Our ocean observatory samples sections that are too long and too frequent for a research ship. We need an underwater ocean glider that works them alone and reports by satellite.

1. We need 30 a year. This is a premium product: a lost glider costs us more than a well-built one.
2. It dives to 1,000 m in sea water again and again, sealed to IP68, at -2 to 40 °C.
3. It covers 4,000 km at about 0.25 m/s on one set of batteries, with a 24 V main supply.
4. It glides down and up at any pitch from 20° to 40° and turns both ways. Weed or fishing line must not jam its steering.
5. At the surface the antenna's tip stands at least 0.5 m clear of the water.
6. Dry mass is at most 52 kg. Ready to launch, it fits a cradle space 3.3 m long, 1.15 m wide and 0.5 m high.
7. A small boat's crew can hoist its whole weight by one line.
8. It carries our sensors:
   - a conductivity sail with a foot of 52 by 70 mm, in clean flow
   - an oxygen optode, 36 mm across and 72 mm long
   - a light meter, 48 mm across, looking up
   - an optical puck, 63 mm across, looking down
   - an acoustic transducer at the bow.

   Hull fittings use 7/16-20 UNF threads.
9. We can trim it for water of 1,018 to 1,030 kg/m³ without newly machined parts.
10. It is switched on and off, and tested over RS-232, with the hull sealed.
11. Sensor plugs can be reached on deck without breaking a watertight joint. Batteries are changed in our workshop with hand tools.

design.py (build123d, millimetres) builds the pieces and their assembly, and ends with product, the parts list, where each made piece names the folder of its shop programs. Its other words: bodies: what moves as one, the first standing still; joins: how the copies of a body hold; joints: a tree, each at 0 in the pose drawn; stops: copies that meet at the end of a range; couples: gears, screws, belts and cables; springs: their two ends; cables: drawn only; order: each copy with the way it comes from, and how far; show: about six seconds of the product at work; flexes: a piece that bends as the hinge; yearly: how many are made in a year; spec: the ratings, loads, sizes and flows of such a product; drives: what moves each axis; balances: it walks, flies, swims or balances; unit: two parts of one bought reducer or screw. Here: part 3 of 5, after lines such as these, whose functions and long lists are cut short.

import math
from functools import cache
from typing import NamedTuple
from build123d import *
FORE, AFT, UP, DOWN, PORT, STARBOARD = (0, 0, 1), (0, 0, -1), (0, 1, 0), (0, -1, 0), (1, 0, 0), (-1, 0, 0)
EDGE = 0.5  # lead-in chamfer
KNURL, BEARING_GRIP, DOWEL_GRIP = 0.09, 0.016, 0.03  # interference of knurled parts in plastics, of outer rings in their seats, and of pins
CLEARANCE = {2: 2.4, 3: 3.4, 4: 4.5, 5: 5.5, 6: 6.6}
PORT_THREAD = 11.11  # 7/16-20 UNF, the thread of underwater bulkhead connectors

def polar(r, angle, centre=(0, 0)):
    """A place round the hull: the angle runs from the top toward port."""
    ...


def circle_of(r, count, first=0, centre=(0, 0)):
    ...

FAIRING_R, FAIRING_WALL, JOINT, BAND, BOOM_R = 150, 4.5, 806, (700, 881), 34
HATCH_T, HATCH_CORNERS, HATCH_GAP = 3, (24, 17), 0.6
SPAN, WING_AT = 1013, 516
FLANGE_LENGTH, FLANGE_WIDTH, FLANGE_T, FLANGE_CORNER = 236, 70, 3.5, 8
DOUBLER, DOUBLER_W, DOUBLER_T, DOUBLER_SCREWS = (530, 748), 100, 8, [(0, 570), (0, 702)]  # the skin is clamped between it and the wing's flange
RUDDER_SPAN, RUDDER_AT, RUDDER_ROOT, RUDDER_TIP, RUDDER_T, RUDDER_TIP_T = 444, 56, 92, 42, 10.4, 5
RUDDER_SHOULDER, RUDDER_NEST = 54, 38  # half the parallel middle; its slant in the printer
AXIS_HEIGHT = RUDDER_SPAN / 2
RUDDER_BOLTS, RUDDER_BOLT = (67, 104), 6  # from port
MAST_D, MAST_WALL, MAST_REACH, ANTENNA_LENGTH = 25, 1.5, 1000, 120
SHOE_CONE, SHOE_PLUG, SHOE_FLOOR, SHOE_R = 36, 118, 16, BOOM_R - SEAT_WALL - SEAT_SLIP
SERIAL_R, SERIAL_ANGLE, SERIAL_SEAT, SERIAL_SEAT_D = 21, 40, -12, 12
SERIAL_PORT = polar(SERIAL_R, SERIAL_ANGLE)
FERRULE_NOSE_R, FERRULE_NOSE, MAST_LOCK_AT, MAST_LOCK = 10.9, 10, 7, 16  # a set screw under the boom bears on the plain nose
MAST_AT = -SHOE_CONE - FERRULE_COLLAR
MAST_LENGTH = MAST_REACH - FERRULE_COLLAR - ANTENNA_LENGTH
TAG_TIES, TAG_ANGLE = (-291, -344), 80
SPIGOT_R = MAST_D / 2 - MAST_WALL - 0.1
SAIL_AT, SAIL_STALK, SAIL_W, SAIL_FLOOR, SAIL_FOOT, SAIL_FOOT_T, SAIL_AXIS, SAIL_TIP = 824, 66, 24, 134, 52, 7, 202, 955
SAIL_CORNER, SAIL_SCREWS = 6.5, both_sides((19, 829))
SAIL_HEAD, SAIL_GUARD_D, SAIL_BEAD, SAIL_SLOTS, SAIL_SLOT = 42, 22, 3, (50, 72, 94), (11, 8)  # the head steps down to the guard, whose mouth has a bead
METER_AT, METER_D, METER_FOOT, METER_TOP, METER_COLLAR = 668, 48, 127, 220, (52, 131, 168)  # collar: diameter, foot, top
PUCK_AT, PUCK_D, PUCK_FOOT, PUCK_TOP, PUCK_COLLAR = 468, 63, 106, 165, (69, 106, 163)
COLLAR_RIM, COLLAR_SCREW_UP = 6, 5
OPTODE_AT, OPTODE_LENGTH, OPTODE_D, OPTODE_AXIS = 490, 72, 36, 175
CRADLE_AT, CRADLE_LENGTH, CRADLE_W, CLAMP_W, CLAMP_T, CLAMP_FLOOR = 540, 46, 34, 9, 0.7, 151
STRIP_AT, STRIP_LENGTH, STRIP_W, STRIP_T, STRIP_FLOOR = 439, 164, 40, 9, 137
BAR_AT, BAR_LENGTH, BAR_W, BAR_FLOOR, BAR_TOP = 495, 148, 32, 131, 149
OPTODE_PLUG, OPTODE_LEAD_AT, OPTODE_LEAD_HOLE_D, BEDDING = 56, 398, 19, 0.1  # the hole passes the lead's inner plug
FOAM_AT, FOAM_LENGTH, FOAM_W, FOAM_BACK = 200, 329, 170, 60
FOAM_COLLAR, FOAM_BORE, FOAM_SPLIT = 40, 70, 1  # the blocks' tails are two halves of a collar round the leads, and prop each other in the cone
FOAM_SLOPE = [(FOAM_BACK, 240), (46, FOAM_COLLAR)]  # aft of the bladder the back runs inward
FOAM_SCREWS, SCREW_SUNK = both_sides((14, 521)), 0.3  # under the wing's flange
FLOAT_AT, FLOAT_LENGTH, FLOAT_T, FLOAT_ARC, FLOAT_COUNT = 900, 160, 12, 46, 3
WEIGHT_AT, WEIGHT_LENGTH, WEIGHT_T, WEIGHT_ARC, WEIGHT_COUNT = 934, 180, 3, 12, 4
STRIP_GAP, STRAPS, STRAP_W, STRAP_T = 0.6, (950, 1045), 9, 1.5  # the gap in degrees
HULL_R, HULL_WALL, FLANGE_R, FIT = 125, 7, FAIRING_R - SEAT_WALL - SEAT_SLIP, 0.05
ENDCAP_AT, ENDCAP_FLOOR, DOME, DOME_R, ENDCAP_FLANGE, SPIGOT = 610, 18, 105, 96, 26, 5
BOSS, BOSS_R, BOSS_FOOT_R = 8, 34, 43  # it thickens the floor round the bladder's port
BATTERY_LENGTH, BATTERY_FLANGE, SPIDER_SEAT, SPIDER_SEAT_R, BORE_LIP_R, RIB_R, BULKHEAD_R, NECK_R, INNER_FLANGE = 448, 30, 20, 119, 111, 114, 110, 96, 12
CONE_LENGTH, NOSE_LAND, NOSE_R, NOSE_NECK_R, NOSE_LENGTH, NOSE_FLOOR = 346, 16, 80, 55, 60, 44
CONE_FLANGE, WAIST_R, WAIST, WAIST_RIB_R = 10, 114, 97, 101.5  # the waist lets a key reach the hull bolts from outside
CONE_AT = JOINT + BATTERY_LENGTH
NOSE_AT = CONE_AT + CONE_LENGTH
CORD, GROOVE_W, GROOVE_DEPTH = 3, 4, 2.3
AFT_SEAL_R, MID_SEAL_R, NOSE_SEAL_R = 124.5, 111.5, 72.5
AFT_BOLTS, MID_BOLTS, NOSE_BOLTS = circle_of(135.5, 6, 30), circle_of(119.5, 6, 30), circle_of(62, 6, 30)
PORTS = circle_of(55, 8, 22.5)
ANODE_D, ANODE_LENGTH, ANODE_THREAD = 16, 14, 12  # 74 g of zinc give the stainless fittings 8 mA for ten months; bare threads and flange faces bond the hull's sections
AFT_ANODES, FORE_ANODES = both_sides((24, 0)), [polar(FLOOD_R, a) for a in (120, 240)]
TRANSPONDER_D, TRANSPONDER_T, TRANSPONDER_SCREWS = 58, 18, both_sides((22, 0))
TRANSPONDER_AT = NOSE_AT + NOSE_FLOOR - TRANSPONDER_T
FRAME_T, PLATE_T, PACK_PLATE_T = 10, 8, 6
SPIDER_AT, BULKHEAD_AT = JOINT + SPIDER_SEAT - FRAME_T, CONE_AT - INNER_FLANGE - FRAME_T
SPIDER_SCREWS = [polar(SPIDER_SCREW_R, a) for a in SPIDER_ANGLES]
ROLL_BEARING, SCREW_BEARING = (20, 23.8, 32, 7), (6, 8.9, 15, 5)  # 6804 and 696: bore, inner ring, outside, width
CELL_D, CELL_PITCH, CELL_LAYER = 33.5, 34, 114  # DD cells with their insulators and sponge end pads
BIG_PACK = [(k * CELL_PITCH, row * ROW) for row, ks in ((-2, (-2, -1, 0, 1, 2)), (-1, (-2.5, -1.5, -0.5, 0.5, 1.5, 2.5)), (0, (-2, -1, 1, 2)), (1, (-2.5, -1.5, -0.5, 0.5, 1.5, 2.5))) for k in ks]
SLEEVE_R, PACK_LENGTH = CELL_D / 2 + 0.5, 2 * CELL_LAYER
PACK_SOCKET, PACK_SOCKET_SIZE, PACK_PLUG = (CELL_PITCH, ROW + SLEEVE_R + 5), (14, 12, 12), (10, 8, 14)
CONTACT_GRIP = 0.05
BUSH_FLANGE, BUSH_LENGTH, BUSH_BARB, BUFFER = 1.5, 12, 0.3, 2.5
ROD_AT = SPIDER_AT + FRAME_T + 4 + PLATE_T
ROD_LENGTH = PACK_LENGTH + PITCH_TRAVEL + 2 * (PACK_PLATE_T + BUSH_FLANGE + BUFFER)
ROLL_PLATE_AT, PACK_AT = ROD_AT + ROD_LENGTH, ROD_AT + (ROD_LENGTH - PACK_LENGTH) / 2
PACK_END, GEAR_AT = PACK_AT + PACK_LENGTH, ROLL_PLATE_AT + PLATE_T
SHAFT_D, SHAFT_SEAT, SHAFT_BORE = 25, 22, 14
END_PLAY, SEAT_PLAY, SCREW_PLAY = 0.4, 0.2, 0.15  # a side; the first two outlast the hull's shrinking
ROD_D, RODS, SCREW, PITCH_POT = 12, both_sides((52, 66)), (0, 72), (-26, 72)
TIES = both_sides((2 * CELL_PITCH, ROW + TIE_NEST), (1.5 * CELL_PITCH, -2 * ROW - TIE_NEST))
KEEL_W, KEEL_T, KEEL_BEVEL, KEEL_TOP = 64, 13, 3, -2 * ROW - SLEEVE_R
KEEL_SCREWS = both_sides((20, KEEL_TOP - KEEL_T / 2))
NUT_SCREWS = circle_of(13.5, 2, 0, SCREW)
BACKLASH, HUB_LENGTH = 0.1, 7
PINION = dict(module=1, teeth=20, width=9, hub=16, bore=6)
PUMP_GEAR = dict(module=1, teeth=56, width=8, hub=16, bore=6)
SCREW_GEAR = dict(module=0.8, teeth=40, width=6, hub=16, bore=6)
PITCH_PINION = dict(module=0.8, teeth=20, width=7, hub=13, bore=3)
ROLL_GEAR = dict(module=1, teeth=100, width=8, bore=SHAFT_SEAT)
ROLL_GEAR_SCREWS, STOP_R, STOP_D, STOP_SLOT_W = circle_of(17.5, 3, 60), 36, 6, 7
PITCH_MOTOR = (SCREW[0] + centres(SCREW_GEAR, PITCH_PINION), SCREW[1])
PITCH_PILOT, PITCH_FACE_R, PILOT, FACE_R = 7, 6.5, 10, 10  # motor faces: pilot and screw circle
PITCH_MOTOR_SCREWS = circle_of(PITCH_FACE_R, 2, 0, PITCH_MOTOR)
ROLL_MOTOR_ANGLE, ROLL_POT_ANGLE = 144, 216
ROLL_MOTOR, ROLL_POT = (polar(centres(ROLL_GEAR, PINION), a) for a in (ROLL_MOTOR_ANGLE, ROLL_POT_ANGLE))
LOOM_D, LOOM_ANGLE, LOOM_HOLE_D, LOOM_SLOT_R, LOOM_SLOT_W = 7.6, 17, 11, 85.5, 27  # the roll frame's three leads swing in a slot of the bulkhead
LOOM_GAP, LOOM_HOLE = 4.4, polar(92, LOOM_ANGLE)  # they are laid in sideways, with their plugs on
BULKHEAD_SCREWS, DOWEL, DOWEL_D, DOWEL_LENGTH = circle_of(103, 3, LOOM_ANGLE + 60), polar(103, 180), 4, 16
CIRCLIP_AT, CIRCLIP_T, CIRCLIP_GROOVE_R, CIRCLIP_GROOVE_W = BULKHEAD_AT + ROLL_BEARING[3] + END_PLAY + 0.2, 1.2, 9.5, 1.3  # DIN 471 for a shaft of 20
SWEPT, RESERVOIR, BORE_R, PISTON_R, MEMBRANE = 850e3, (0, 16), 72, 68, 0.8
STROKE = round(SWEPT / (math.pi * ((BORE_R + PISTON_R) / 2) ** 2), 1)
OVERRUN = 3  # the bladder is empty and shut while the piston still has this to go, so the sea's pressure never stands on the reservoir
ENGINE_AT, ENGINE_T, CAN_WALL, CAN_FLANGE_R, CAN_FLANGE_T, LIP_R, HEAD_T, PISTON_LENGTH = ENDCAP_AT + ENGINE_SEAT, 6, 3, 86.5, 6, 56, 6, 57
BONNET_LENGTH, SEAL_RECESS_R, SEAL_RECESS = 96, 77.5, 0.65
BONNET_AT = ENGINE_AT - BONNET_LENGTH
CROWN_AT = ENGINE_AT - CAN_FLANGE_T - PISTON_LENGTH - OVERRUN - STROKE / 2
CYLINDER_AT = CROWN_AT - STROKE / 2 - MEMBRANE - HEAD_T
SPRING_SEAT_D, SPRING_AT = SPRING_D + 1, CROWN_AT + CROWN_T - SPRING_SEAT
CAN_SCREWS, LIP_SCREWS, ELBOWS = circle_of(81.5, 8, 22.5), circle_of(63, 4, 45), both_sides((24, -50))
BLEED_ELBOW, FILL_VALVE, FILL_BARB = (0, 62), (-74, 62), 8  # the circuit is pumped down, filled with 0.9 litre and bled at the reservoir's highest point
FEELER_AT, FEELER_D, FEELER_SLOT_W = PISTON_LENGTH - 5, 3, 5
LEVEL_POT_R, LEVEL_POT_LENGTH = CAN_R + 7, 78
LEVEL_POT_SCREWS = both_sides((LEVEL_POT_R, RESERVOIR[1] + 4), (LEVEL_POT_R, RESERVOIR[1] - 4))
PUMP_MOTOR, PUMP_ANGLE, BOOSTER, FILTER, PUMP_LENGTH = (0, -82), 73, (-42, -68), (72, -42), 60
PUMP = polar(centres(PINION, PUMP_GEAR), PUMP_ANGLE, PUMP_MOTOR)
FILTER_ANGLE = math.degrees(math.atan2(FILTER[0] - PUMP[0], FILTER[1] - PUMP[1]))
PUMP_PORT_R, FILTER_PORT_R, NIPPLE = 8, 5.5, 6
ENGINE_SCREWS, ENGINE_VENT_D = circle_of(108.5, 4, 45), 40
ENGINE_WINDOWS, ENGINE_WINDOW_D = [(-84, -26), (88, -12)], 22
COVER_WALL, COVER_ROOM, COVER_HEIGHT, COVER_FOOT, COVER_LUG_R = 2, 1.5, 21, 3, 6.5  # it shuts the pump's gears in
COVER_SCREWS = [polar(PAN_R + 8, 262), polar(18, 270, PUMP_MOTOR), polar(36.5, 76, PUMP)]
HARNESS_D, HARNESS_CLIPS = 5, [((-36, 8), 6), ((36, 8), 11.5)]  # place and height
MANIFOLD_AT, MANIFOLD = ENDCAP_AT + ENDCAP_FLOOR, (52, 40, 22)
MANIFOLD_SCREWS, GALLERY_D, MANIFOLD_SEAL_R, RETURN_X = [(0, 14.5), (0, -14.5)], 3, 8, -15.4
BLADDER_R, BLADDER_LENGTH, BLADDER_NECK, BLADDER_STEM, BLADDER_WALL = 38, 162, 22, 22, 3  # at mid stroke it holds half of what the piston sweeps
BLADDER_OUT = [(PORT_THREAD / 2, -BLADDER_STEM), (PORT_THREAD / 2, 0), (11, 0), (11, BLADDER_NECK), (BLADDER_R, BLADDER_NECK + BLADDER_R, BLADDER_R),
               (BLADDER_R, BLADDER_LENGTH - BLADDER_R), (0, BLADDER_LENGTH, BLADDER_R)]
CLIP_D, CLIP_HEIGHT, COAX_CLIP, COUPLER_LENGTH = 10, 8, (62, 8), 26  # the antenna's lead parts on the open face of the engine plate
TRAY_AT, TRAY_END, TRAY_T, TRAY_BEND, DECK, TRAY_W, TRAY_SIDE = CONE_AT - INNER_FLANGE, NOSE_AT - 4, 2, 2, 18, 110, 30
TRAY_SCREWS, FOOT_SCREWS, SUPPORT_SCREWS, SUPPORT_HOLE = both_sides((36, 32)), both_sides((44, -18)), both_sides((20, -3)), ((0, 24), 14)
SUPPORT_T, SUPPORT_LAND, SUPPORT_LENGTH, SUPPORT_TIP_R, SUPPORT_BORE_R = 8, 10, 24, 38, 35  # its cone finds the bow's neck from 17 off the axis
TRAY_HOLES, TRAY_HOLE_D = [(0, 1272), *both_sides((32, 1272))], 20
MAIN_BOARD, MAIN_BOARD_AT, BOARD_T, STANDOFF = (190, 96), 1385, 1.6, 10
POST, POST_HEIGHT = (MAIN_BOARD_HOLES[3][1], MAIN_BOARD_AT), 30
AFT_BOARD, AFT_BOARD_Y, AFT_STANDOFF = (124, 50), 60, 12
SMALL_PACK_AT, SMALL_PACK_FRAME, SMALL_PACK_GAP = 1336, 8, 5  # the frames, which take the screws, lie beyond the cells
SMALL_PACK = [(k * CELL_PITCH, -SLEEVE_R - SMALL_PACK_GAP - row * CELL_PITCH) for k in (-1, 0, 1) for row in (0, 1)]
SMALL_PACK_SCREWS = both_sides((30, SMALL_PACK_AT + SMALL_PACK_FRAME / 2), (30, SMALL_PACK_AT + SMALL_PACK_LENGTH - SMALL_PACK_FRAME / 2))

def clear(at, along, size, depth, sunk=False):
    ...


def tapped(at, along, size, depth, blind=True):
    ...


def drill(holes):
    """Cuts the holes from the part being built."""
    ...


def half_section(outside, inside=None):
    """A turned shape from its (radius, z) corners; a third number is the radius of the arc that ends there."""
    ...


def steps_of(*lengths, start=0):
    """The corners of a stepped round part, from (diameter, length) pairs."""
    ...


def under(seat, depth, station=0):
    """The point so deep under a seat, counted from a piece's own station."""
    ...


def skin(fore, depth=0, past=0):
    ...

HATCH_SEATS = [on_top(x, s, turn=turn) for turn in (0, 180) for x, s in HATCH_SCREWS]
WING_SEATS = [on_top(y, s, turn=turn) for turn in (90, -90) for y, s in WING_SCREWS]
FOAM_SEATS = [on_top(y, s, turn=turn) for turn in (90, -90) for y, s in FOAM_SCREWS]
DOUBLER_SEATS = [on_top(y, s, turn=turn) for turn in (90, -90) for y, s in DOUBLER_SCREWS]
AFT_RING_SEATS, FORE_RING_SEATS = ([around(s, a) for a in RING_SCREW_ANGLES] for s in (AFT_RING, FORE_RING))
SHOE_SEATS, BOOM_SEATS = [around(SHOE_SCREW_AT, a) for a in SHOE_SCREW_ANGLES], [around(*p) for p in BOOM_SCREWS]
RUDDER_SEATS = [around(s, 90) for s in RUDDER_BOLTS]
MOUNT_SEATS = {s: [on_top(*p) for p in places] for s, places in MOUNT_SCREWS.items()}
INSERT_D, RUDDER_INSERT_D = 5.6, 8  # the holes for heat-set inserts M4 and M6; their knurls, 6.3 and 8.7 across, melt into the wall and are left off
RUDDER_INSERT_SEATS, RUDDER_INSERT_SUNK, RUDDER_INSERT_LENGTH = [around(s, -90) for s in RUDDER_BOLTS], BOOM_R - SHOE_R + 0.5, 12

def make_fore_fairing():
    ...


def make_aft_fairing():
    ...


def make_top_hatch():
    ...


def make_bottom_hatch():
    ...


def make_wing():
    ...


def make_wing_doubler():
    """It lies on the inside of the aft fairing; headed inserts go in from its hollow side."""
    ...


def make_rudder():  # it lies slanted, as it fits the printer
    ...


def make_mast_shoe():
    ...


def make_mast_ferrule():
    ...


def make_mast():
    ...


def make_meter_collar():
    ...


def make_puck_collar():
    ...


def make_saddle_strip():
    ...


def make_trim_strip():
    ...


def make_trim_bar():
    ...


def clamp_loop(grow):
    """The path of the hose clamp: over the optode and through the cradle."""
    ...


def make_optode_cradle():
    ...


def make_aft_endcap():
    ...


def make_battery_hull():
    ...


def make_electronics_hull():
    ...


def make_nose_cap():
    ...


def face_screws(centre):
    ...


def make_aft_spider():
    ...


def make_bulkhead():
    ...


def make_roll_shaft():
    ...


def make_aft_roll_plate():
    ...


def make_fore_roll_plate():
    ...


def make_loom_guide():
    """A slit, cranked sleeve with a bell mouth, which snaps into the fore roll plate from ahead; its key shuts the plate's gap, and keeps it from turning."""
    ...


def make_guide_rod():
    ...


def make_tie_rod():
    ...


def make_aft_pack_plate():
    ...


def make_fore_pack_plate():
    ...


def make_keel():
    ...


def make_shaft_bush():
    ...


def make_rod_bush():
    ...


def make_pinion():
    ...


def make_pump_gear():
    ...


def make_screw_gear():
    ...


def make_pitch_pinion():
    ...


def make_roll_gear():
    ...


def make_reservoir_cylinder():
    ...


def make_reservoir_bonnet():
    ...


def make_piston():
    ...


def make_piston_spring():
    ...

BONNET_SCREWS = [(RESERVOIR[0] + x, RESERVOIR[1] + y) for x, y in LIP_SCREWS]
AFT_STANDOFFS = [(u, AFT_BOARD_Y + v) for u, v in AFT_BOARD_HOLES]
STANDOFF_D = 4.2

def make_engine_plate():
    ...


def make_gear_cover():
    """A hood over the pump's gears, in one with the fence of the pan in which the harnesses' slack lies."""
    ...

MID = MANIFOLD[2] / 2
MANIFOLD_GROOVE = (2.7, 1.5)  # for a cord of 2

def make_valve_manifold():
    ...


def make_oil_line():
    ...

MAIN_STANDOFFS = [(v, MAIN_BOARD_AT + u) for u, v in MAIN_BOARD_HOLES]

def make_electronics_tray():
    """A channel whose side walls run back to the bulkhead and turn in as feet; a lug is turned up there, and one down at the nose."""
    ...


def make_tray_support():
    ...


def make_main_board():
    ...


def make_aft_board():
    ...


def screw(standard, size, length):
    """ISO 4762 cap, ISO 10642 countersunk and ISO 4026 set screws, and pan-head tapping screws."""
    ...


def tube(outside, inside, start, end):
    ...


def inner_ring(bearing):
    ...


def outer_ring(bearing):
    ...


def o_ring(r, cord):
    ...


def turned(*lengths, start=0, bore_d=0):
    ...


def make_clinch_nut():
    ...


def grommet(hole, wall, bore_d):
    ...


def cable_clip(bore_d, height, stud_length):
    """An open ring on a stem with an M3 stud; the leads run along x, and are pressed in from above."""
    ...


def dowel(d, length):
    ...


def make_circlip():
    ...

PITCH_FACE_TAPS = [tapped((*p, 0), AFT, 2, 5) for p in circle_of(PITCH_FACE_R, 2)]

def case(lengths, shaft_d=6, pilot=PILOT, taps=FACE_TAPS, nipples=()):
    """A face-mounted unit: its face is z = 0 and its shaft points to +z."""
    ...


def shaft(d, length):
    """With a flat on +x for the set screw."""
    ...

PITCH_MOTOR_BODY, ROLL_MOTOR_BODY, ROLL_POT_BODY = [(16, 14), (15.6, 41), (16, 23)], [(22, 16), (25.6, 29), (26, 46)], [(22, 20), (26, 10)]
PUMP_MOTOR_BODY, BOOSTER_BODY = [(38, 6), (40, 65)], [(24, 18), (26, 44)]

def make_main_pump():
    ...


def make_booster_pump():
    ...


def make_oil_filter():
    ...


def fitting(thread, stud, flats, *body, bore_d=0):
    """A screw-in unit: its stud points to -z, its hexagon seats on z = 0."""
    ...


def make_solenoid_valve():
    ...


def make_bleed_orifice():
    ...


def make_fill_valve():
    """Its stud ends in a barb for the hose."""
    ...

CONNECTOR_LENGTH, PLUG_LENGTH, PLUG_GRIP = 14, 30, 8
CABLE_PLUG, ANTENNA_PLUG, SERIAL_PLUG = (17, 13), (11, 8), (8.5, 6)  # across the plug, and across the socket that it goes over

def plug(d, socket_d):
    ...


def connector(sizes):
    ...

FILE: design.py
def make_serial_socket():
    """Its stud goes through the shoe's floor, and it takes a plug at each end."""
    return turned((SERIAL_PLUG[1], PLUG_GRIP), (8, SHOE_FLOOR - SERIAL_SEAT), (11, 12), (9, 22), start=SERIAL_SEAT - SHOE_FLOOR - PLUG_GRIP)


def make_coax_coupler():
    return turned((6, 4), (9, 5), (CLIP_D, COUPLER_LENGTH - 18), (9, 5), (6, 4), start=-COUPLER_LENGTH / 2)


def make_transponder():
    """The transducer's lead comes through its middle."""
    with BuildPart() as part:
        add(tube(TRANSPONDER_D, 12, 0, TRANSPONDER_T))
        drill([clear((*p, 0), FORE, 3, TRANSPONDER_T) for p in TRANSPONDER_SCREWS])
    return part.part


def make_hose_elbow():
    with BuildPart() as part:
        add(turned((5, 5), (9, 12), start=-5))
        add(Location(Plane((0, 0, 8), z_dir=DOWN)) * turned((5, 14)))
    return part.part


def make_bladder():
    """A nitrile bag on a bonded stem, drawn at mid stroke."""
    r = BLADDER_R - BLADDER_WALL
    inside = [(2.5, -BLADDER_STEM), (2.5, BLADDER_NECK + BLADDER_WALL), (r, BLADDER_NECK + BLADDER_R, r), (r, BLADDER_LENGTH - BLADDER_R), (0, BLADDER_LENGTH - BLADDER_WALL, r)]
    with BuildPart() as part:
        revolve(half_section(BLADDER_OUT, inside), Axis.Z)
    return part.part


def make_diaphragm():
    """Top-hat form, rolled back between piston and bonnet; z = 0 is the piston's crown."""
    rim, fold, mean = BONNET_AT - CROWN_AT - SEAL_RECESS / 2, 18, (BORE_R - PISTON_R - MEMBRANE) / 2
    with BuildPart() as part:
        with BuildSketch(Plane.XZ):
            with BuildLine():
                inner, outer = PISTON_R + MEMBRANE / 2, BORE_R - MEMBRANE / 2
                FilletPolyline((0, -MEMBRANE / 2), (inner, -MEMBRANE / 2), (inner, fold), radius=2 + MEMBRANE / 2)
                RadiusArc((inner, fold), (outer, fold), mean)
                FilletPolyline((outer, fold), (outer, rim), (SEAL_RECESS_R - EDGE, rim), radius=MEMBRANE)
            trace(line_width=MEMBRANE)
        revolve(axis=Axis.Z)
    return part.part


LEVEL_POT_TAPS = [tapped((0, y, 0), AFT, 3, 6) for y in (4, -4)]


def make_level_pot():
    """Its slot looks to -x, toward the piston."""
    with BuildPart() as part:
        Box(12, 16, LEVEL_POT_LENGTH, align=(Align.CENTER, Align.CENTER, Align.MAX))
        with Locations((-5, 0, CROWN_AT + FEELER_AT + OVERRUN / 2 - ENGINE_AT)):
            Box(10, FEELER_D + 0.3, STROKE + OVERRUN + 9, mode=Mode.SUBTRACT)
        drill(LEVEL_POT_TAPS)
    return part.part


def make_level_feeler():
    with BuildPart() as part:
        with Locations((-3, 0, 0)):
            Box(5.8, FEELER_D + 0.1, 8)
        add(Location(Plane((-3, 0, 0), z_dir=STARBOARD)) * turned((FEELER_D + 0.06, LEVEL_POT_R - BORE_R)))
    return part.part


POT_LENGTH, POT_ROD = 185, 225
POT_TAPS, POT_ROD_TAPS = [tapped((0, 0, 0), AFT, 5, 9)], [tapped((0, 0, 0), FORE, 4, 8)]


def make_pitch_pot():
    with BuildPart() as part:
        add(turned((13, POT_LENGTH + 10), start=-POT_LENGTH - 10))
        with Locations((0, 0, -POT_LENGTH - 10)):
            Hole(2.03, POT_LENGTH - 4)
        drill(POT_TAPS)
    return part.part


def make_pitch_pot_rod():
    with BuildPart() as part:
        add(turned((9, 14), (4, POT_ROD - 18)))
        drill(POT_ROD_TAPS)
    return part.part


SCREW_GEAR_AT = GEAR_AT + 3

def make_ball_screw():
    """10 x 2, with a journal of 6 at each end; z = 0 is the aft bearing's face."""
    nose = SCREW_GEAR_AT + HUB_LENGTH + SCREW_GEAR["width"] - ROLL_PLATE_AT
    with BuildPart() as part:
        add(turned((6, 6 + SCREW_PLAY), (8, 2), (10, ROD_LENGTH - 4 - 2 * SCREW_PLAY), (8, 2), (6, nose + SCREW_PLAY), start=-6))
        with Locations((2.5, 0, ROD_LENGTH + PLATE_T + 2)):
            Box(3, 6, 20, align=(Align.MIN, Align.CENTER, Align.MIN), mode=Mode.SUBTRACT)
    return part.part


def make_ball_nut():
    with BuildPart() as part:
        with BuildSketch():
            Circle(17.5)
            Rectangle(22, 40, mode=Mode.INTERSECT)
        extrude(amount=-5)
        add(turned((18, 28), start=-28))
        Hole(5.02)
        drill([clear((x - SCREW[0], y - SCREW[1], 0), AFT, 4, 5) for x, y in NUT_SCREWS])
    return part.part


def cells(places, start, end):
    """Two layers of DD cells in their sleeve."""
    with BuildPart() as part:
        for r, a, b in ((SLEEVE_R, start, (start + end) / 2 - 1), (SLEEVE_R - 0.1, (start + end) / 2 - 1, (start + end) / 2 + 1), (SLEEVE_R, (start + end) / 2 + 1, end)):
            with BuildSketch(Plane.XY.offset(a)):
                with Locations(places):
                    Circle(r)
            extrude(amount=b - a)
    return part.part


def make_pack_half():
    """The port half, with the fore one of the two cells over the keel; turned end for end it is the starboard half."""
    (w, h, length), middle = PACK_SOCKET_SIZE, PACK_LENGTH / 2
    with BuildPart() as part:
        add(cells([p for p in BIG_PACK if p[0] > 0], -middle, middle))
        with BuildSketch():
            with Locations([p for p in BIG_PACK if p[0] == 0]):
                Circle(SLEEVE_R)
        extrude(amount=middle)
        for places, reach in (([p for p in BIG_PACK if p[0] < 0], PACK_LENGTH), ([p for p in BIG_PACK if p[0] == 0], middle)):  # room for the other half
            with BuildSketch(Plane.XY.offset(-middle)):
                with Locations(places):
                    Circle(SLEEVE_R)
            extrude(amount=reach, mode=Mode.SUBTRACT)
        with Locations((PACK_SOCKET[0], PACK_SOCKET[1] + h / 2, 0)):
            Box(w, h + SLEEVE_R, length, align=(Align.CENTER, Align.MAX, Align.CENTER))
        with Locations((*PACK_SOCKET, 0)):
            Box(PACK_PLUG[0] - CONTACT_GRIP, *PACK_PLUG[1:], align=(Align.CENTER, Align.CENTER, Align.MAX), mode=Mode.SUBTRACT)
    return part.part


def make_pack_plug():
    with BuildPart() as part:
        with Locations((*PACK_SOCKET, 0)):
            Box(*PACK_PLUG, align=(Align.CENTER, Align.CENTER, Align.MAX))
    return part.part


SMALL_PACK_TAPS = [tapped((x, 0, s - SMALL_PACK_AT), DOWN, 4, 10) for x, s in SMALL_PACK_SCREWS]


def make_small_pack():
    """Its end frames hang under the tray's deck, at y = 0."""
    with BuildPart() as part:
        add(cells(SMALL_PACK, SMALL_PACK_FRAME, SMALL_PACK_FRAME + PACK_LENGTH))
        with BuildSketch(Plane.XY, Plane.XY.offset(SMALL_PACK_FRAME + PACK_LENGTH)):
            Rectangle(2 * CELL_PITCH + 20, SMALL_PACK_GAP + SLEEVE_R + CELL_PITCH + 8, align=(Align.CENTER, Align.MAX))
            fillet(vertices().group_by(Axis.Y)[0], 10)
        extrude(amount=SMALL_PACK_FRAME)
        drill(SMALL_PACK_TAPS)
    return part.part


def module_taps(screws):
    return [tapped((x, 0, 0), UP, 3, 5, blind=False) for x, _ in screws]


def module(size, screws):
    """A cased unit with a tapped lug at each side, standing on y = 0."""
    with BuildPart() as part:
        Box(*size, align=(Align.CENTER, Align.MIN, Align.CENTER))
        chamfer(part.edges().filter_by(Axis.Y), 2)
        Box(2 * screws[0][0] + 8, 5, 10, align=(Align.CENTER, Align.MIN, Align.CENTER))
        drill(module_taps(screws))
    return part.part


def make_ct_sail():
    """Conductivity cell in its perforated guard, on a faired stalk; z = 0 is the stalk's middle."""
    r, aft, tip = SAIL_W / 2, -SAIL_STALK / 2, SAIL_TIP - SAIL_AT
    with BuildPart() as part:
        with BuildSketch(Plane.XZ.offset(-SAIL_FLOOR)):
            SlotOverall(SAIL_STALK, SAIL_W, rotation=90)
        extrude(amount=SAIL_AXIS - SAIL_FLOOR - 4, dir=UP)
        with BuildSketch(Plane.XZ.offset(-SAIL_FLOOR)):
            RectangleRounded(SAIL_FOOT, SAIL_STALK + 4, 5)
        extrude(amount=SAIL_FOOT_T, dir=UP)
        add(Pos(0, SAIL_AXIS, aft) * turned((SAIL_W + 0.4, SAIL_HEAD - aft), (SAIL_GUARD_D, tip - SAIL_HEAD - SAIL_BEAD), (SAIL_W, SAIL_BEAD)))
        with BuildSketch(Plane.YZ):
            Polygon((SAIL_AXIS - 16, aft - 1), (SAIL_AXIS - 16, aft + 7), (SAIL_AXIS + r + 1, aft + 24), (SAIL_AXIS + r + 1, aft - 1), align=None)
        extrude(amount=SAIL_W, both=True, mode=Mode.SUBTRACT)
        with Locations((0, SAIL_AXIS, 0)):
            Hole(SAIL_GUARD_D / 2 - 1.5, tip + 1)
        with Locations(Plane((0, SAIL_AXIS - 13, 2), z_dir=PORT)):
            Hole(7, SAIL_W)
        for way in (UP, PORT):
            with BuildSketch(*[Plane((0, SAIL_AXIS, z), x_dir=FORE, z_dir=way) for z in SAIL_SLOTS]):
                SlotOverall(*SAIL_SLOT, rotation=90)
            extrude(amount=r + 1, both=True, mode=Mode.SUBTRACT)
        add(Pos(0, SAIL_AXIS - 6.5, 14) * turned((7, tip - 20), bore_d=4))
        drill([clear((x, SAIL_FLOOR + SAIL_FOOT_T, s - SAIL_AT), DOWN, 4, SAIL_FOOT_T, sunk=True) for x, s in SAIL_SCREWS])
    return part.part


def make_light_meter():
    top = METER_TOP - METER_FOOT
    with BuildPart() as part:
        revolve(half_section(steps_of((METER_D, top)), [(0, top - 8), (METER_D / 2 - 1.5, top - 8), (METER_D / 2 - 1.5, top)]), Axis.Z)
    return part.part


def make_light_collector():
    with BuildPart() as part:
        add(turned((6, 8)))
        with Locations((0, 0, 12)):
            Sphere(8)
    return part.part


def make_optical_puck():
    with BuildPart() as part:
        add(turned((PUCK_D, PUCK_TOP - PUCK_FOOT)))
        chamfer(part.edges().group_by(Axis.Z)[-1], 2)
        with Locations([(*p, PUCK_TOP - PUCK_FOOT) for p in [(0, 0), *circle_of(18, 3)]]):
            Hole(5, 1)
    return part.part


def make_optode():
    with BuildPart() as part:
        add(turned((16, 8), (OPTODE_D, OPTODE_LENGTH - 8), start=-8))
        chamfer(part.edges().filter_by(GeomType.CIRCLE).group_by(SortBy.RADIUS)[-1], 2)
    return part.part


def make_optode_plug():
    with BuildPart() as part:
        revolve(half_section([(4, -OPTODE_PLUG), (6, -42), (10, -34), (10, 0), (11.5, 0), (11.5, 8)], [(0, 0), (8, 0), (8, 8)]), Axis.Z)
    return part.part


def make_hose_clamp():
    with BuildPart() as part:
        extrude(clamp_loop(CLAMP_T), amount=CLAMP_W / 2, both=True)
        extrude(clamp_loop(0), amount=CLAMP_W, both=True, mode=Mode.SUBTRACT)
    return part.part


def make_hose_clamp_worm():
    with BuildPart() as part:
        add(Location(Plane((-9, OPTODE_AXIS + OPTODE_D / 2 + 3.5, 0), z_dir=PORT)) * turned((8, 16), (6, 6)))
        extrude(clamp_loop(CLAMP_T), amount=CLAMP_W, both=True, mode=Mode.SUBTRACT)
    return part.part


def make_locator_tag():
    """Cast in clear resin; it lies along the mast on the side +y, z = 0 at the forward tie."""
    gap = TAG_TIES[1] - TAG_TIES[0]
    with BuildPart() as part:
        with Locations((0, MAST_D / 2, gap - 44)):
            Box(24, 19, 72, align=(Align.CENTER, Align.MIN, Align.CENTER))
        fillet(part.edges(), 4)
        with Locations((0, MAST_D / 2, (gap - 6) / 2)):
            Box(22, 3, 22 - gap, align=(Align.CENTER, Align.MIN, Align.CENTER))
        with Locations([(x, MAST_D / 2 + 5, z) for x in (17, -17) for z in (0, gap)]):
            Cylinder(7, 5, rotation=(90, 0, 0))
        with Locations([(0, MAST_D / 2 + 5, z) for z in (0, gap)]):
            Box(30, 5, 12)
        with Locations([(0, MAST_D / 2 + 5.1, z) for z in (0, gap)]):
            Box(27.4, 6, 4.4, mode=Mode.SUBTRACT)
        with Locations([(0, MAST_D / 2 + 1.5, z) for z in (0, gap)]):
            Box(22, 3, 6)
    return part.part


def make_cable_tie():
    with BuildPart() as part:
        for grow, mode in ((1.1, Mode.ADD), (0, Mode.SUBTRACT)):
            with BuildSketch():
                Circle(MAST_D / 2 + grow)
                Rectangle(MAST_D + 2 * grow, MAST_D / 2 + 3 + grow, align=(Align.CENTER, Align.MIN))
            extrude(amount=2, both=True, mode=mode)
        with Locations(Rot(0, 0, 145) * Pos(0, MAST_D / 2 + 3, 0)):
            Box(6, 5, 6)
    return part.part


FOAM_TAPS = [tapped(under(seat, FAIRING_WALL, FOAM_AT), -seat[1], 4, 10) for seat in FOAM_SEATS[:len(FOAM_SCREWS)]]


def make_trim_foam():
    """Its back clears the bladder and the leads, and its face lies on the inside of the aft fairing."""
    with BuildPart() as part:
        with BuildSketch(Plane.XZ):
            Polygon((FOAM_SPLIT / 2, 0), (FAIRING_R, 0), (FAIRING_R, FOAM_LENGTH), (FOAM_BACK, FOAM_LENGTH), *FOAM_SLOPE, (FOAM_SPLIT / 2, FOAM_COLLAR), align=None)
        extrude(amount=FOAM_W / 2, both=True)
        Cylinder(FOAM_BORE / 2, FOAM_COLLAR, align=(Align.CENTER, Align.CENTER, Align.MIN), mode=Mode.SUBTRACT)
        add(Pos(0, 0, -FOAM_AT) * skin(False, FAIRING_WALL).rotate(Axis.Z, 180), mode=Mode.INTERSECT)
        drill(FOAM_TAPS)
    return part.part


def ballast_strip(thickness, arc, length):
    """Curved to the battery hull; it runs from the top toward starboard."""
    with BuildPart() as part:
        with BuildSketch(Plane.YZ):
            with Locations((HULL_R + BEDDING, 0)):
                Rectangle(thickness, length, align=(Align.MIN, Align.MIN))
        revolve(axis=Axis.Z, revolution_arc=arc - STRIP_GAP)
    return part.part


def strap_loop(grow):
    """Over the foam above, the lead below and the hull between them."""
    top, bottom = (HULL_R + BEDDING + t + grow for t in (FLOAT_T, WEIGHT_T))
    foam, lead = FLOAT_COUNT * FLOAT_ARC / 2, 180 - WEIGHT_COUNT * WEIGHT_ARC / 2
    with BuildSketch() as loop:
        with BuildLine():
            upper = ThreePointArc([polar(top, a) for a in (-foam, 0, foam)])
            lower = ThreePointArc([polar(bottom, a) for a in (-lead, 180, lead)])
            for end in (0, 1):
                Line(upper @ end, lower @ end)
        make_face()
        Circle(HULL_R + BEDDING + grow)
    return loop.sketch


def make_ballast_strap():
    with BuildPart() as part:
        extrude(strap_loop(STRAP_T), amount=STRAP_W / 2, both=True, dir=FORE)
        with Locations((0, -HULL_R - WEIGHT_T - 4, 0)):
            Box(12, 7, STRAP_W + 4)
        extrude(strap_loop(0), amount=STRAP_W, both=True, dir=FORE, mode=Mode.SUBTRACT)
    return part.part


def make_antenna():
    with BuildPart() as part:
        revolve(half_section([(SPIGOT_R, -30), (SPIGOT_R, 0), (MAST_D / 2, 0), (MAST_D / 2, ANTENNA_LENGTH - MAST_D / 2), (0, ANTENNA_LENGTH, MAST_D / 2)]), Axis.Z)
    return part.part


# ---------------------------------------------------------------- places

HULL = Location(Plane((0, 0, AXIS_HEIGHT), x_dir=(-1, 0, 0), z_dir=(0, 1, 0)))


def at(place, station, way=FORE, turn=90):
    """On an axis along the hull; turn is where the piece's +x points, from the top toward port."""
    return HULL * Location(Plane((*place, station), x_dir=(*polar(1, turn), 0), z_dir=way))


def on_axis(station, way=FORE):
    return at((0, 0), station, way, 90 if way == FORE else -90)


def facing(point, way):
    return HULL * Location(Plane(point, z_dir=way))


def seated(seats, depth=0):
    return [facing(under(seat, depth), seat[1]) for seat in seats]


def in_face(places, station, way):
    return [at(p, station, way) for p in places]


def on_deck(places, y, way=UP):
    return [facing((x, y, s), way) for x, s in places]


def side_by_side(station, count, arc, middle):
    """Places for ballast strips, about an angle round the hull."""
    return [on_axis(station) * Rot(0, 0, middle + (k - count / 2) * arc + STRIP_GAP / 2) for k in range(count)]


def set_screw_in(place, gear):
    return place * Location(Plane((gear["bore"] * 5 / 12 + 5, 0, HUB_LENGTH / 2), z_dir=PORT))


def half_tooth(gear):
    return 180 / gear["teeth"]


ENGINE_FACE, BULKHEAD_FACE, DECK_TOP, BOARD_TOP = ENGINE_AT + ENGINE_T, BULKHEAD_AT + FRAME_T, DECK + TRAY_T, DECK + STANDOFF + BOARD_T
ROLL_TURNS = [a + half_tooth(PINION) for a in (ROLL_MOTOR_ANGLE, ROLL_POT_ANGLE)]
PUMP_MOTOR_TURN, PITCH_MOTOR_TURN = PUMP_ANGLE + 180 + half_tooth(PINION), 90 + half_tooth(PITCH_PINION)
PINIONS = [at(ROLL_MOTOR, BULKHEAD_AT - 1.5, AFT, ROLL_TURNS[0]), at(ROLL_POT, BULKHEAD_AT - 1.5, AFT, ROLL_TURNS[1]), at(PUMP_MOTOR, ENGINE_FACE + 1, FORE, PUMP_MOTOR_TURN)]
PUMP_GEAR_PLACE, SCREW_GEAR_PLACE = at(PUMP, ENGINE_FACE + 1, FORE, PUMP_ANGLE + 90), at(SCREW, SCREW_GEAR_AT, FORE, 0)
PITCH_PINION_PLACE = at(PITCH_MOTOR, SCREW_GEAR_AT, FORE, PITCH_MOTOR_TURN)
GEAR_SCREWS = [*[set_screw_in(p, PINION) for p in PINIONS], set_screw_in(PUMP_GEAR_PLACE, PUMP_GEAR), set_screw_in(SCREW_GEAR_PLACE, SCREW_GEAR), set_screw_in(PITCH_PINION_PLACE, PITCH_PINION)]
ROLL_BEARINGS = [on_axis(BULKHEAD_AT), on_axis(SPIDER_AT + FRAME_T, AFT)]
SCREW_BEARINGS = [at(SCREW, ROLL_PLATE_AT), at(SCREW, ROD_AT, AFT)]
LEVEL_POTS = [((side * LEVEL_POT_R, RESERVOIR[1]), side * 90) for side in (1, -1)]
BELOW = Rot(0, 0, 180)
COLLAR_SCREWS = [HULL * turn * Location(Plane((0, sizes[1] + COLLAR_SCREW_UP, station + d / 2 + 8), z_dir=FORE))
                 for turn, station, d, sizes in ((Rot(), METER_AT, METER_D, METER_COLLAR), (BELOW, PUCK_AT, PUCK_D, PUCK_COLLAR))]
CONNECTORS = dict(zip(("meter", "serial", "antenna", "puck", "relief", "pressure", "optode", "sail"), PORTS))
PLUGGED = ["meter", "optode", "puck", "serial", "sail"]
ANODES = [(p, ENDCAP_AT - BOSS, AFT) for p in AFT_ANODES] + [(p, JOINT + BATTERY_FLANGE, FORE) for p in FORE_ANODES]
ELBOW_PLACES = [at((RESERVOIR[0] + x, RESERVOIR[1] + y), CYLINDER_AT, AFT, turn) for (x, y), turn in zip([*ELBOWS, BLEED_ELBOW], (-90, -90, 0))]
CLIP_LEVEL, PACK_MIDDLE = ENGINE_FACE + CLIP_HEIGHT, PACK_AT + PACK_LENGTH / 2
PACK_HALVES = [on_axis(PACK_MIDDLE, way) for way in (FORE, AFT)]
PUMP_INLET = polar(PUMP_PORT_R, FILTER_ANGLE, PUMP)

if __name__ == "__main__":
    pinion, trim_strip, wing, guide_rod, tie_rod = make_pinion(), make_trim_strip(), make_wing(), make_guide_rod(), make_tie_rod()
    shaft_bush, rod_bush, level_pot, level_feeler, elbow, cable_tie = make_shaft_bush(), make_rod_bush(), make_level_pot(), make_level_feeler(), make_hose_elbow(), make_cable_tie()
    trim_foam, doubler, strap, pack_half, pack_plug = make_trim_foam(), make_wing_doubler(), make_ballast_strap(), make_pack_half(), make_pack_plug()
    ballast_foam, ballast_lead = ballast_strip(FLOAT_T, FLOAT_ARC, FLOAT_LENGTH), ballast_strip(WEIGHT_T, WEIGHT_ARC, WEIGHT_LENGTH)
    assembly = Compound(children=[
        on_axis(JOINT) * make_battery_hull(),  # Battery hull-1
        on_axis(CONE_AT) * make_electronics_hull(),  # Electronics hull-1
        on_axis(NOSE_AT) * make_nose_cap(),  # Nose cap-1
        on_axis(ENDCAP_AT) * make_aft_endcap(),  # Aft endcap-1
        on_axis(JOINT + GROOVE_DEPTH / 2) * o_ring(AFT_SEAL_R, CORD),  # Aft hull O-ring-1
        on_axis(CONE_AT + GROOVE_DEPTH / 2) * o_ring(MID_SEAL_R, CORD),  # Mid hull O-ring-1
        on_axis(NOSE_AT + GROOVE_DEPTH / 2) * o_ring(NOSE_SEAL_R, CORD),  # Nose O-ring-1
        *[p * screw("ISO4762", 5, 40) for p in in_face(AFT_BOLTS, JOINT - ENDCAP_FLANGE, AFT)],  # Endcap bolt
        *[p * screw("ISO4762", 5, 20) for p in in_face(MID_BOLTS, CONE_AT + CONE_FLANGE, FORE)],  # Hull bolt
        *[p * screw("ISO4762", 5, 25) for p in in_face(NOSE_BOLTS, NOSE_AT - INNER_FLANGE, AFT)],  # Nose bolt
        on_axis(NOSE_AT + NOSE_LENGTH) * fitting(PORT_THREAD, 16, 50, (62, 30), (56, 4)),  # Acoustic transducer-1
        on_axis(TRANSPONDER_AT) * make_transponder(),  # Transponder-1
        *[p * screw("ISO4762", 3, 25) for p in in_face(TRANSPONDER_SCREWS, TRANSPONDER_AT, AFT)],  # Transponder screw
        *[at(CONNECTORS[n], ENDCAP_AT, AFT) * connector(CABLE_PLUG) for n in PLUGGED],  # Bulkhead connector
        *[at(CONNECTORS[n], ENDCAP_AT - CONNECTOR_LENGTH, AFT) * plug(*CABLE_PLUG) for n in PLUGGED],  # Cable plug
        at(CONNECTORS["antenna"], ENDCAP_AT, AFT) * connector(ANTENNA_PLUG),  # Antenna connector-1
        at(CONNECTORS["antenna"], ENDCAP_AT - CONNECTOR_LENGTH, AFT) * plug(*ANTENNA_PLUG),  # Antenna plug-1
        at(CONNECTORS["relief"], ENDCAP_AT, AFT) * fitting(PORT_THREAD, 14, 16, (14, 6)),  # Relief valve-1
        at(CONNECTORS["pressure"], ENDCAP_AT, AFT) * fitting(PORT_THREAD, ENDCAP_FLOOR, 16, (15, 20)),  # Pressure sensor-1
        *[at(*p) * tube(ANODE_D, CLEARANCE[4], 0, ANODE_LENGTH) for p in ANODES],  # Anode
        *[at(*p) * Pos(0, 0, ANODE_LENGTH) * screw("ISO4762", 4, 20) for p in ANODES],  # Anode screw
        *[p * ballast_foam for p in side_by_side(FLOAT_AT, FLOAT_COUNT, FLOAT_ARC, 0)],  # Ballast foam
        *[p * ballast_lead for p in side_by_side(WEIGHT_AT, WEIGHT_COUNT, WEIGHT_ARC, 180)],  # Ballast lead
        *[on_axis(s) * strap for s in STRAPS],  # Ballast strap

        HULL * make_fore_fairing(),  # Fore fairing-1
        HULL * make_aft_fairing(),  # Aft fairing-1
        *[p * screw("ISO10642", 4, 12) for p in seated(FORE_RING_SEATS + AFT_RING_SEATS) + seated(FOAM_SEATS + DOUBLER_SEATS, SCREW_SUNK)],  # Fairing screw
        *[on_axis(FOAM_AT) * turn * trim_foam for turn in (Rot(), BELOW)],  # Trim foam
        HULL * make_top_hatch(),  # Top hatch-1
        HULL * BELOW * make_bottom_hatch(),  # Bottom hatch-1
        *[p * tube(INSERT_D + KNURL, 4, -4, 0) for p in seated(HATCH_SEATS, HATCH_T)],  # Fairing insert
        *[p * screw("ISO10642", 4, 8) for p in seated(HATCH_SEATS)],  # Hatch screw
        *[on_axis(WING_AT) * turn * wing for turn in (Rot(), BELOW)],  # Wing
        *[on_axis(DOUBLER[0]) * turn * doubler for turn in (Rot(), BELOW)],  # Wing doubler
        *[p * turned((8, 1), (INSERT_D + KNURL, DOUBLER_T - 0.2), start=-1, bore_d=4) for p in seated(WING_SEATS + DOUBLER_SEATS, FAIRING_WALL + DOUBLER_T + 0.06)],  # Doubler insert
        *[p * screw("ISO10642", 4, 16) for p in seated(WING_SEATS, -FLANGE_T)],  # Wing screw
        on_axis(RUDDER_AT) * Rot(90 - RUDDER_NEST, 0, 0) * make_rudder(),  # Rudder-1
        *[p * tube(RUDDER_INSERT_D + KNURL, RUDDER_BOLT, -RUDDER_INSERT_LENGTH, 0) for p in seated(RUDDER_INSERT_SEATS, RUDDER_INSERT_SUNK)],  # Rudder insert
        *[p * screw("ISO10642", RUDDER_BOLT, 60) for p in seated(RUDDER_SEATS)],  # Rudder bolt
        HULL * make_mast_shoe(),  # Mast shoe-1
        *[p * screw("ISO10642", 3, 12) for p in seated(SHOE_SEATS)],  # Shoe screw
        *[p * screw("ISO10642", 4, 12) for p in seated(BOOM_SEATS)],  # Boom screw
        on_axis(MAST_AT) * make_mast_ferrule(),  # Mast ferrule-1
        facing((0, -FERRULE_NOSE_R - MAST_LOCK, MAST_LOCK_AT), DOWN) * screw("ISO4026", 5, MAST_LOCK),  # Mast lock screw-1
        on_axis(MAST_AT, AFT) * make_mast(),  # Mast-1
        on_axis(MAST_AT - MAST_LENGTH, AFT) * make_antenna(),  # Antenna-1
        at(SERIAL_PORT, SERIAL_SEAT, AFT) * make_serial_socket(),  # Serial socket-1
        at(SERIAL_PORT, SHOE_FLOOR + PLUG_GRIP) * plug(*SERIAL_PLUG),  # Serial plug-1
        at((0, 0), TAG_TIES[0], FORE, TAG_ANGLE + 90) * make_locator_tag(),  # Locator tag-1
        *[at((0, 0), s, FORE, TAG_ANGLE + 90) * cable_tie for s in TAG_TIES],  # Cable tie

        on_axis(SAIL_AT) * make_ct_sail(),  # CT sail-1
        *[p * screw("ISO10642", 4, 16) for p in on_deck(SAIL_SCREWS, SAIL_FLOOR + SAIL_FOOT_T)],  # Sail screw
        on_axis(METER_AT) * make_meter_collar(),  # Meter collar-1
        facing((0, METER_FOOT, METER_AT), UP) * make_light_meter(),  # Light meter-1
        facing((0, METER_TOP - 8, METER_AT), UP) * make_light_collector(),  # Light collector-1
        on_axis(PUCK_AT) * BELOW * make_puck_collar(),  # Puck collar-1
        facing((0, -PUCK_FOOT, PUCK_AT), DOWN) * make_optical_puck(),  # Optical puck-1
        *[p * tube(INSERT_D + KNURL, 4, -5, -1) for p in COLLAR_SCREWS],  # Collar insert
        *[p * screw("ISO4026", 4, 8) for p in COLLAR_SCREWS],  # Collar screw
        on_axis(CRADLE_AT) * make_optode_cradle(),  # Optode cradle-1
        at((0, OPTODE_AXIS), OPTODE_AT + 8) * make_optode(),  # Oxygen optode-1
        at((0, OPTODE_AXIS), OPTODE_AT) * make_optode_plug(),  # Optode plug-1
        on_axis(CRADLE_AT) * make_hose_clamp(),  # Hose clamp-1
        on_axis(CRADLE_AT) * make_hose_clamp_worm(),  # Hose clamp worm-1
        on_axis(BAR_AT) * make_trim_bar(),  # Trim bar-1
        on_axis(STRIP_AT) * make_saddle_strip(),  # Saddle strip-1
        *[at((0, STRIP_FLOOR + k * STRIP_T), STRIP_AT) * trim_strip for k in (0, 1)],  # Trim strip
        *[facing(under(seat, HATCH_T), -seat[1]) * screw("TAPPING", 3.5, 13) for seats in MOUNT_SEATS.values() for seat in seats],  # Mount screw

        on_axis(BULKHEAD_AT) * make_bulkhead(),  # Bulkhead-1
        at(DOWEL, BULKHEAD_AT) * dowel(DOWEL_D, DOWEL_LENGTH),  # Bulkhead dowel-1
        *[p * screw("ISO10642", 4, 20) for p in in_face(BULKHEAD_SCREWS, CONE_AT, FORE)],  # Bulkhead screw
        on_axis(SPIDER_AT) * make_aft_spider(),  # Aft spider-1
        *[p * screw("ISO4762", 4, 16) for p in in_face(SPIDER_SCREWS, SPIDER_AT, AFT)],  # Spider screw
        *[p * outer_ring(ROLL_BEARING) for p in ROLL_BEARINGS],  # Roll bearing outer ring
        *[p * inner_ring(ROLL_BEARING) for p in ROLL_BEARINGS],  # Roll bearing inner ring
        at(ROLL_MOTOR, BULKHEAD_FACE, AFT) * Rot(0, 0, 180) * case(ROLL_MOTOR_BODY),  # Roll gearmotor-1
        at(ROLL_MOTOR, BULKHEAD_FACE, AFT, ROLL_TURNS[0]) * shaft(6, 26),  # Roll gearmotor shaft-1
        at(ROLL_POT, BULKHEAD_FACE, AFT) * Rot(0, 0, 180) * case(ROLL_POT_BODY),  # Roll potentiometer-1
        at(ROLL_POT, BULKHEAD_FACE, AFT, ROLL_TURNS[1]) * shaft(6, 26),  # Roll potentiometer shaft-1
        *[p * screw("ISO10642", 3, 14) for p in in_face(face_screws(ROLL_MOTOR) + face_screws(ROLL_POT), BULKHEAD_AT, AFT)],  # Roll motor screw
        *[p * pinion for p in PINIONS],  # Pinion
        *[p * screw("ISO4026", 3, 5) for p in GEAR_SCREWS],  # Gear set screw
        on_axis(ROD_AT) * make_roll_shaft(),  # Roll shaft-1
        on_axis(CIRCLIP_AT) * make_circlip(),  # Circlip-1
        on_axis(ROLL_PLATE_AT) * make_fore_roll_plate(),  # Fore roll plate-1
        at(LOOM_HOLE, ROLL_PLATE_AT) * make_loom_guide(),  # Loom guide-1
        on_axis(ROD_AT, AFT) * make_aft_roll_plate(),  # Aft roll plate-1
        on_axis(GEAR_AT) * make_roll_gear(),  # Roll gear-1
        *[p * screw("ISO4762", 4, 16) for p in in_face(ROLL_GEAR_SCREWS, GEAR_AT + ROLL_GEAR["width"], FORE)],  # Roll gear screw
        at((0, STOP_R), GEAR_AT) * dowel(STOP_D, 24),  # Stop pin-1
        *[at(p, ROD_AT) * guide_rod for p in RODS],  # Guide rod
        *[p * screw("ISO10642", 5, 16) for p in in_face([*RODS, PITCH_POT], GEAR_AT, FORE) + in_face(RODS, ROD_AT - PLATE_T, AFT)],  # Rod screw

        *[on_axis(s) * o_ring((SHAFT_D + BUFFER) / 2, BUFFER) for s in (ROLL_PLATE_AT - BUFFER / 2, ROD_AT + BUFFER / 2)],  # Buffer ring
        *[p * outer_ring(SCREW_BEARING) for p in SCREW_BEARINGS],  # Screw bearing outer ring
        *[p * inner_ring(SCREW_BEARING) for p in SCREW_BEARINGS],  # Screw bearing inner ring
        at(SCREW, ROD_AT, FORE, 0) * make_ball_screw(),  # Ball screw-1
        at(SCREW, PACK_END) * make_ball_nut(),  # Ball nut-1
        *[p * screw("ISO4762", 4, 10) for p in in_face(NUT_SCREWS, PACK_END - 5, AFT)],  # Nut screw
        SCREW_GEAR_PLACE * make_screw_gear(),  # Screw gear-1
        PITCH_PINION_PLACE * make_pitch_pinion(),  # Pitch pinion-1
        at(PITCH_MOTOR, ROLL_PLATE_AT) * case(PITCH_MOTOR_BODY, 3, PITCH_PILOT, PITCH_FACE_TAPS),  # Pitch gearmotor-1
        at(PITCH_MOTOR, ROLL_PLATE_AT, FORE, PITCH_MOTOR_TURN) * shaft(3, 24),  # Pitch gearmotor shaft-1
        *[p * screw("ISO4762", 2, 12) for p in in_face(PITCH_MOTOR_SCREWS, GEAR_AT, FORE)],  # Pitch motor screw
        at(PITCH_POT, ROLL_PLATE_AT) * make_pitch_pot(),  # Pitch potentiometer-1
        at(PITCH_POT, PACK_AT) * make_pitch_pot_rod(),  # Pitch potentiometer rod-1
        at(PITCH_POT, PACK_AT - PACK_PLATE_T, AFT) * screw("ISO10642", 4, 12),  # Potentiometer rod screw-1
        *[p * pack_half for p in PACK_HALVES],  # Battery pack 24 V
        *[p * pack_plug for p in PACK_HALVES],  # Pack plug
        on_axis(PACK_END) * make_fore_pack_plate(),  # Fore pack plate-1
        on_axis(PACK_AT - PACK_PLATE_T) * make_aft_pack_plate(),  # Aft pack plate-1
        *[p * shaft_bush for p in (on_axis(PACK_END + PACK_PLATE_T, AFT), on_axis(PACK_AT - PACK_PLATE_T))],  # Shaft bush
        *[p * rod_bush for p in in_face(RODS, PACK_END + PACK_PLATE_T, AFT)],  # Rod bush
        at((0, KEEL_TOP - KEEL_T / 2), PACK_AT) * make_keel(),  # Keel-1
        *[at(p, PACK_AT) * tie_rod for p in TIES],  # Tie rod
        *[p * screw("ISO4762", 5, 16) for p in in_face(KEEL_SCREWS + TIES, PACK_END + PACK_PLATE_T, FORE) + in_face(KEEL_SCREWS + TIES, PACK_AT - PACK_PLATE_T, AFT)],  # Pack screw

        on_axis(ENGINE_AT) * make_engine_plate(),  # Engine plate-1
        *[p * screw("ISO4762", 4, 12) for p in in_face([*ENGINE_SCREWS, FILTER], ENGINE_FACE, FORE)],  # Engine screw
        *[p * grommet(ENGINE_WINDOW_D, ENGINE_T, ENGINE_WINDOW_D - 4) for p in in_face(ENGINE_WINDOWS, ENGINE_AT, FORE)],  # Engine grommet
        at(RESERVOIR, CYLINDER_AT) * make_reservoir_cylinder(),  # Reservoir cylinder-1
        at(RESERVOIR, BONNET_AT) * make_reservoir_bonnet(),  # Reservoir bonnet-1
        at(RESERVOIR, CROWN_AT) * make_piston(),  # Piston-1
        at(RESERVOIR, SPRING_AT) * make_piston_spring(),  # Piston spring-1
        at(RESERVOIR, CROWN_AT) * make_diaphragm(),  # Rolling diaphragm-1
        *[at(RESERVOIR, BONNET_AT + CAN_FLANGE_T) * Pos(p) * screw("ISO4762", 4, 12) for p in CAN_SCREWS],  # Reservoir screw
        *[p * screw("ISO10642", 4, 12) for p in in_face(BONNET_SCREWS, ENGINE_FACE, FORE)],  # Bonnet screw
        *[p * elbow for p in ELBOW_PLACES],  # Hose elbow
        at(FILL_VALVE, ENGINE_FACE) * make_fill_valve(),  # Fill valve-1
        *[at(p, ENGINE_AT, FORE, turn) * level_pot for p, turn in LEVEL_POTS],  # Level potentiometer
        *[at(p, CROWN_AT + FEELER_AT, FORE, turn) * level_feeler for p, turn in LEVEL_POTS],  # Level potentiometer slider
        *[p * screw("ISO4762", 3, 10) for p in in_face(LEVEL_POT_SCREWS, ENGINE_FACE, FORE)],  # Potentiometer screw
        at(PUMP_MOTOR, ENGINE_AT) * case(PUMP_MOTOR_BODY),  # Pump motor-1
        at(PUMP_MOTOR, ENGINE_AT, FORE, PUMP_MOTOR_TURN) * shaft(6, 22),  # Pump motor shaft-1
        at(PUMP, ENGINE_AT) * make_main_pump(),  # Main pump-1
        at(PUMP, ENGINE_AT, FORE, PUMP_ANGLE + 90) * shaft(6, 22),  # Main pump shaft-1
        PUMP_GEAR_PLACE * make_pump_gear(),  # Pump gear-1
        on_axis(ENGINE_FACE) * make_gear_cover(),  # Gear cover-1
        *[p * screw("ISO4762", 3, 8) for p in in_face(COVER_SCREWS, ENGINE_FACE + COVER_FOOT, FORE)],  # Cover screw
        at(HARNESS_CLIPS[0][0], ENGINE_FACE, FORE, 0) * cable_clip(HARNESS_D, HARNESS_CLIPS[0][1], 5),  # Power harness clip-1
        at(HARNESS_CLIPS[1][0], ENGINE_FACE, FORE, 0) * cable_clip(HARNESS_D, HARNESS_CLIPS[1][1], 5),  # Signal harness clip-1
        at(BOOSTER, ENGINE_AT) * make_booster_pump(),  # Booster pump-1
        *[p * screw("ISO10642", 3, 10) for unit in (PUMP_MOTOR, PUMP, BOOSTER) for p in in_face(face_screws(unit), ENGINE_FACE, FORE)],  # Pump screw
        at(FILTER, ENGINE_AT) * make_oil_filter(),  # Oil filter-1
        at(PUMP_INLET, ENGINE_AT - PUMP_LENGTH, AFT, FILTER_ANGLE) * make_oil_line(),  # Oil line-1
        on_axis(MANIFOLD_AT) * make_valve_manifold(),  # Valve manifold-1
        on_axis(MANIFOLD_AT + MANIFOLD_GROOVE[1] / 2) * o_ring(MANIFOLD_SEAL_R, 2),  # Manifold O-ring-1
        *[p * screw("ISO4762", 4, 30) for p in in_face(MANIFOLD_SCREWS, MANIFOLD_AT + MANIFOLD[2], FORE)],  # Manifold screw
        facing((MANIFOLD[0] / 2, 0, MANIFOLD_AT + MID), PORT) * fitting(10, 9, 14, (13, 16), (7, 6), bore_d=GALLERY_D),  # Check valve-1
        facing((-MANIFOLD[0] / 2, 0, MANIFOLD_AT + MID), STARBOARD) * make_solenoid_valve(),  # Solenoid valve-1
        facing((RETURN_X, -MANIFOLD[1] / 2, MANIFOLD_AT + MID), DOWN) * make_bleed_orifice(),  # Bleed orifice-1
        on_axis(ENDCAP_AT - BOSS, AFT) * make_bladder(),  # Oil bladder-1
        *[p * tube(STANDOFF_D, 3, 0, AFT_STANDOFF) for p in in_face(AFT_STANDOFFS, ENGINE_AT, FORE)],  # Aft board standoff
        at((0, AFT_BOARD_Y), ENGINE_AT + AFT_STANDOFF) * make_aft_board(),  # Aft board-1
        at(COAX_CLIP, ENGINE_FACE, FORE, 0) * cable_clip(CLIP_D, CLIP_HEIGHT, 5),  # Cable clip-1
        facing((*COAX_CLIP, CLIP_LEVEL), UP) * make_coax_coupler(),  # Coax coupler-1

        on_axis(TRAY_AT) * make_electronics_tray(),  # Electronics tray-1
        *[p * screw("ISO4762", 4, 10) for p in in_face(TRAY_SCREWS + FOOT_SCREWS, TRAY_AT + TRAY_T, FORE) + on_deck(SMALL_PACK_SCREWS, DECK_TOP)],  # Tray screw
        *[p * grommet(TRAY_HOLE_D, TRAY_T, TRAY_HOLE_D - 3) for p in on_deck(TRAY_HOLES, DECK)],  # Grommet
        on_axis(TRAY_END) * make_tray_support(),  # Tray support-1
        *[p * make_clinch_nut() for p in in_face(SUPPORT_SCREWS, TRAY_END - TRAY_T, AFT)],  # Clinch nut
        *[p * screw("ISO4762", 4, 12) for p in in_face(SUPPORT_SCREWS, TRAY_END + SUPPORT_T, FORE)],  # Support screw
        at((0, DECK), SMALL_PACK_AT) * make_small_pack(),  # Battery pack 10 V-1
        *[p * tube(STANDOFF_D, 3, 0, STANDOFF) for p in on_deck(MAIN_STANDOFFS, DECK)],  # Main board standoff
        HULL * Location(Plane((0, DECK + STANDOFF, MAIN_BOARD_AT), x_dir=FORE, z_dir=UP)) * make_main_board(),  # Main board-1
        *[p * screw("ISO4762", 3, 6) for p in on_deck([p for p in MAIN_STANDOFFS if p != POST], BOARD_TOP) + in_face(AFT_STANDOFFS, ENGINE_AT + AFT_STANDOFF + BOARD_T, FORE)],  # Board screw
        HULL * Location(Plane((POST[0], BOARD_TOP, POST[1]), x_dir=FORE, z_dir=UP)) * cable_clip(LOOM_D, POST_HEIGHT, 6),  # Cable post-1
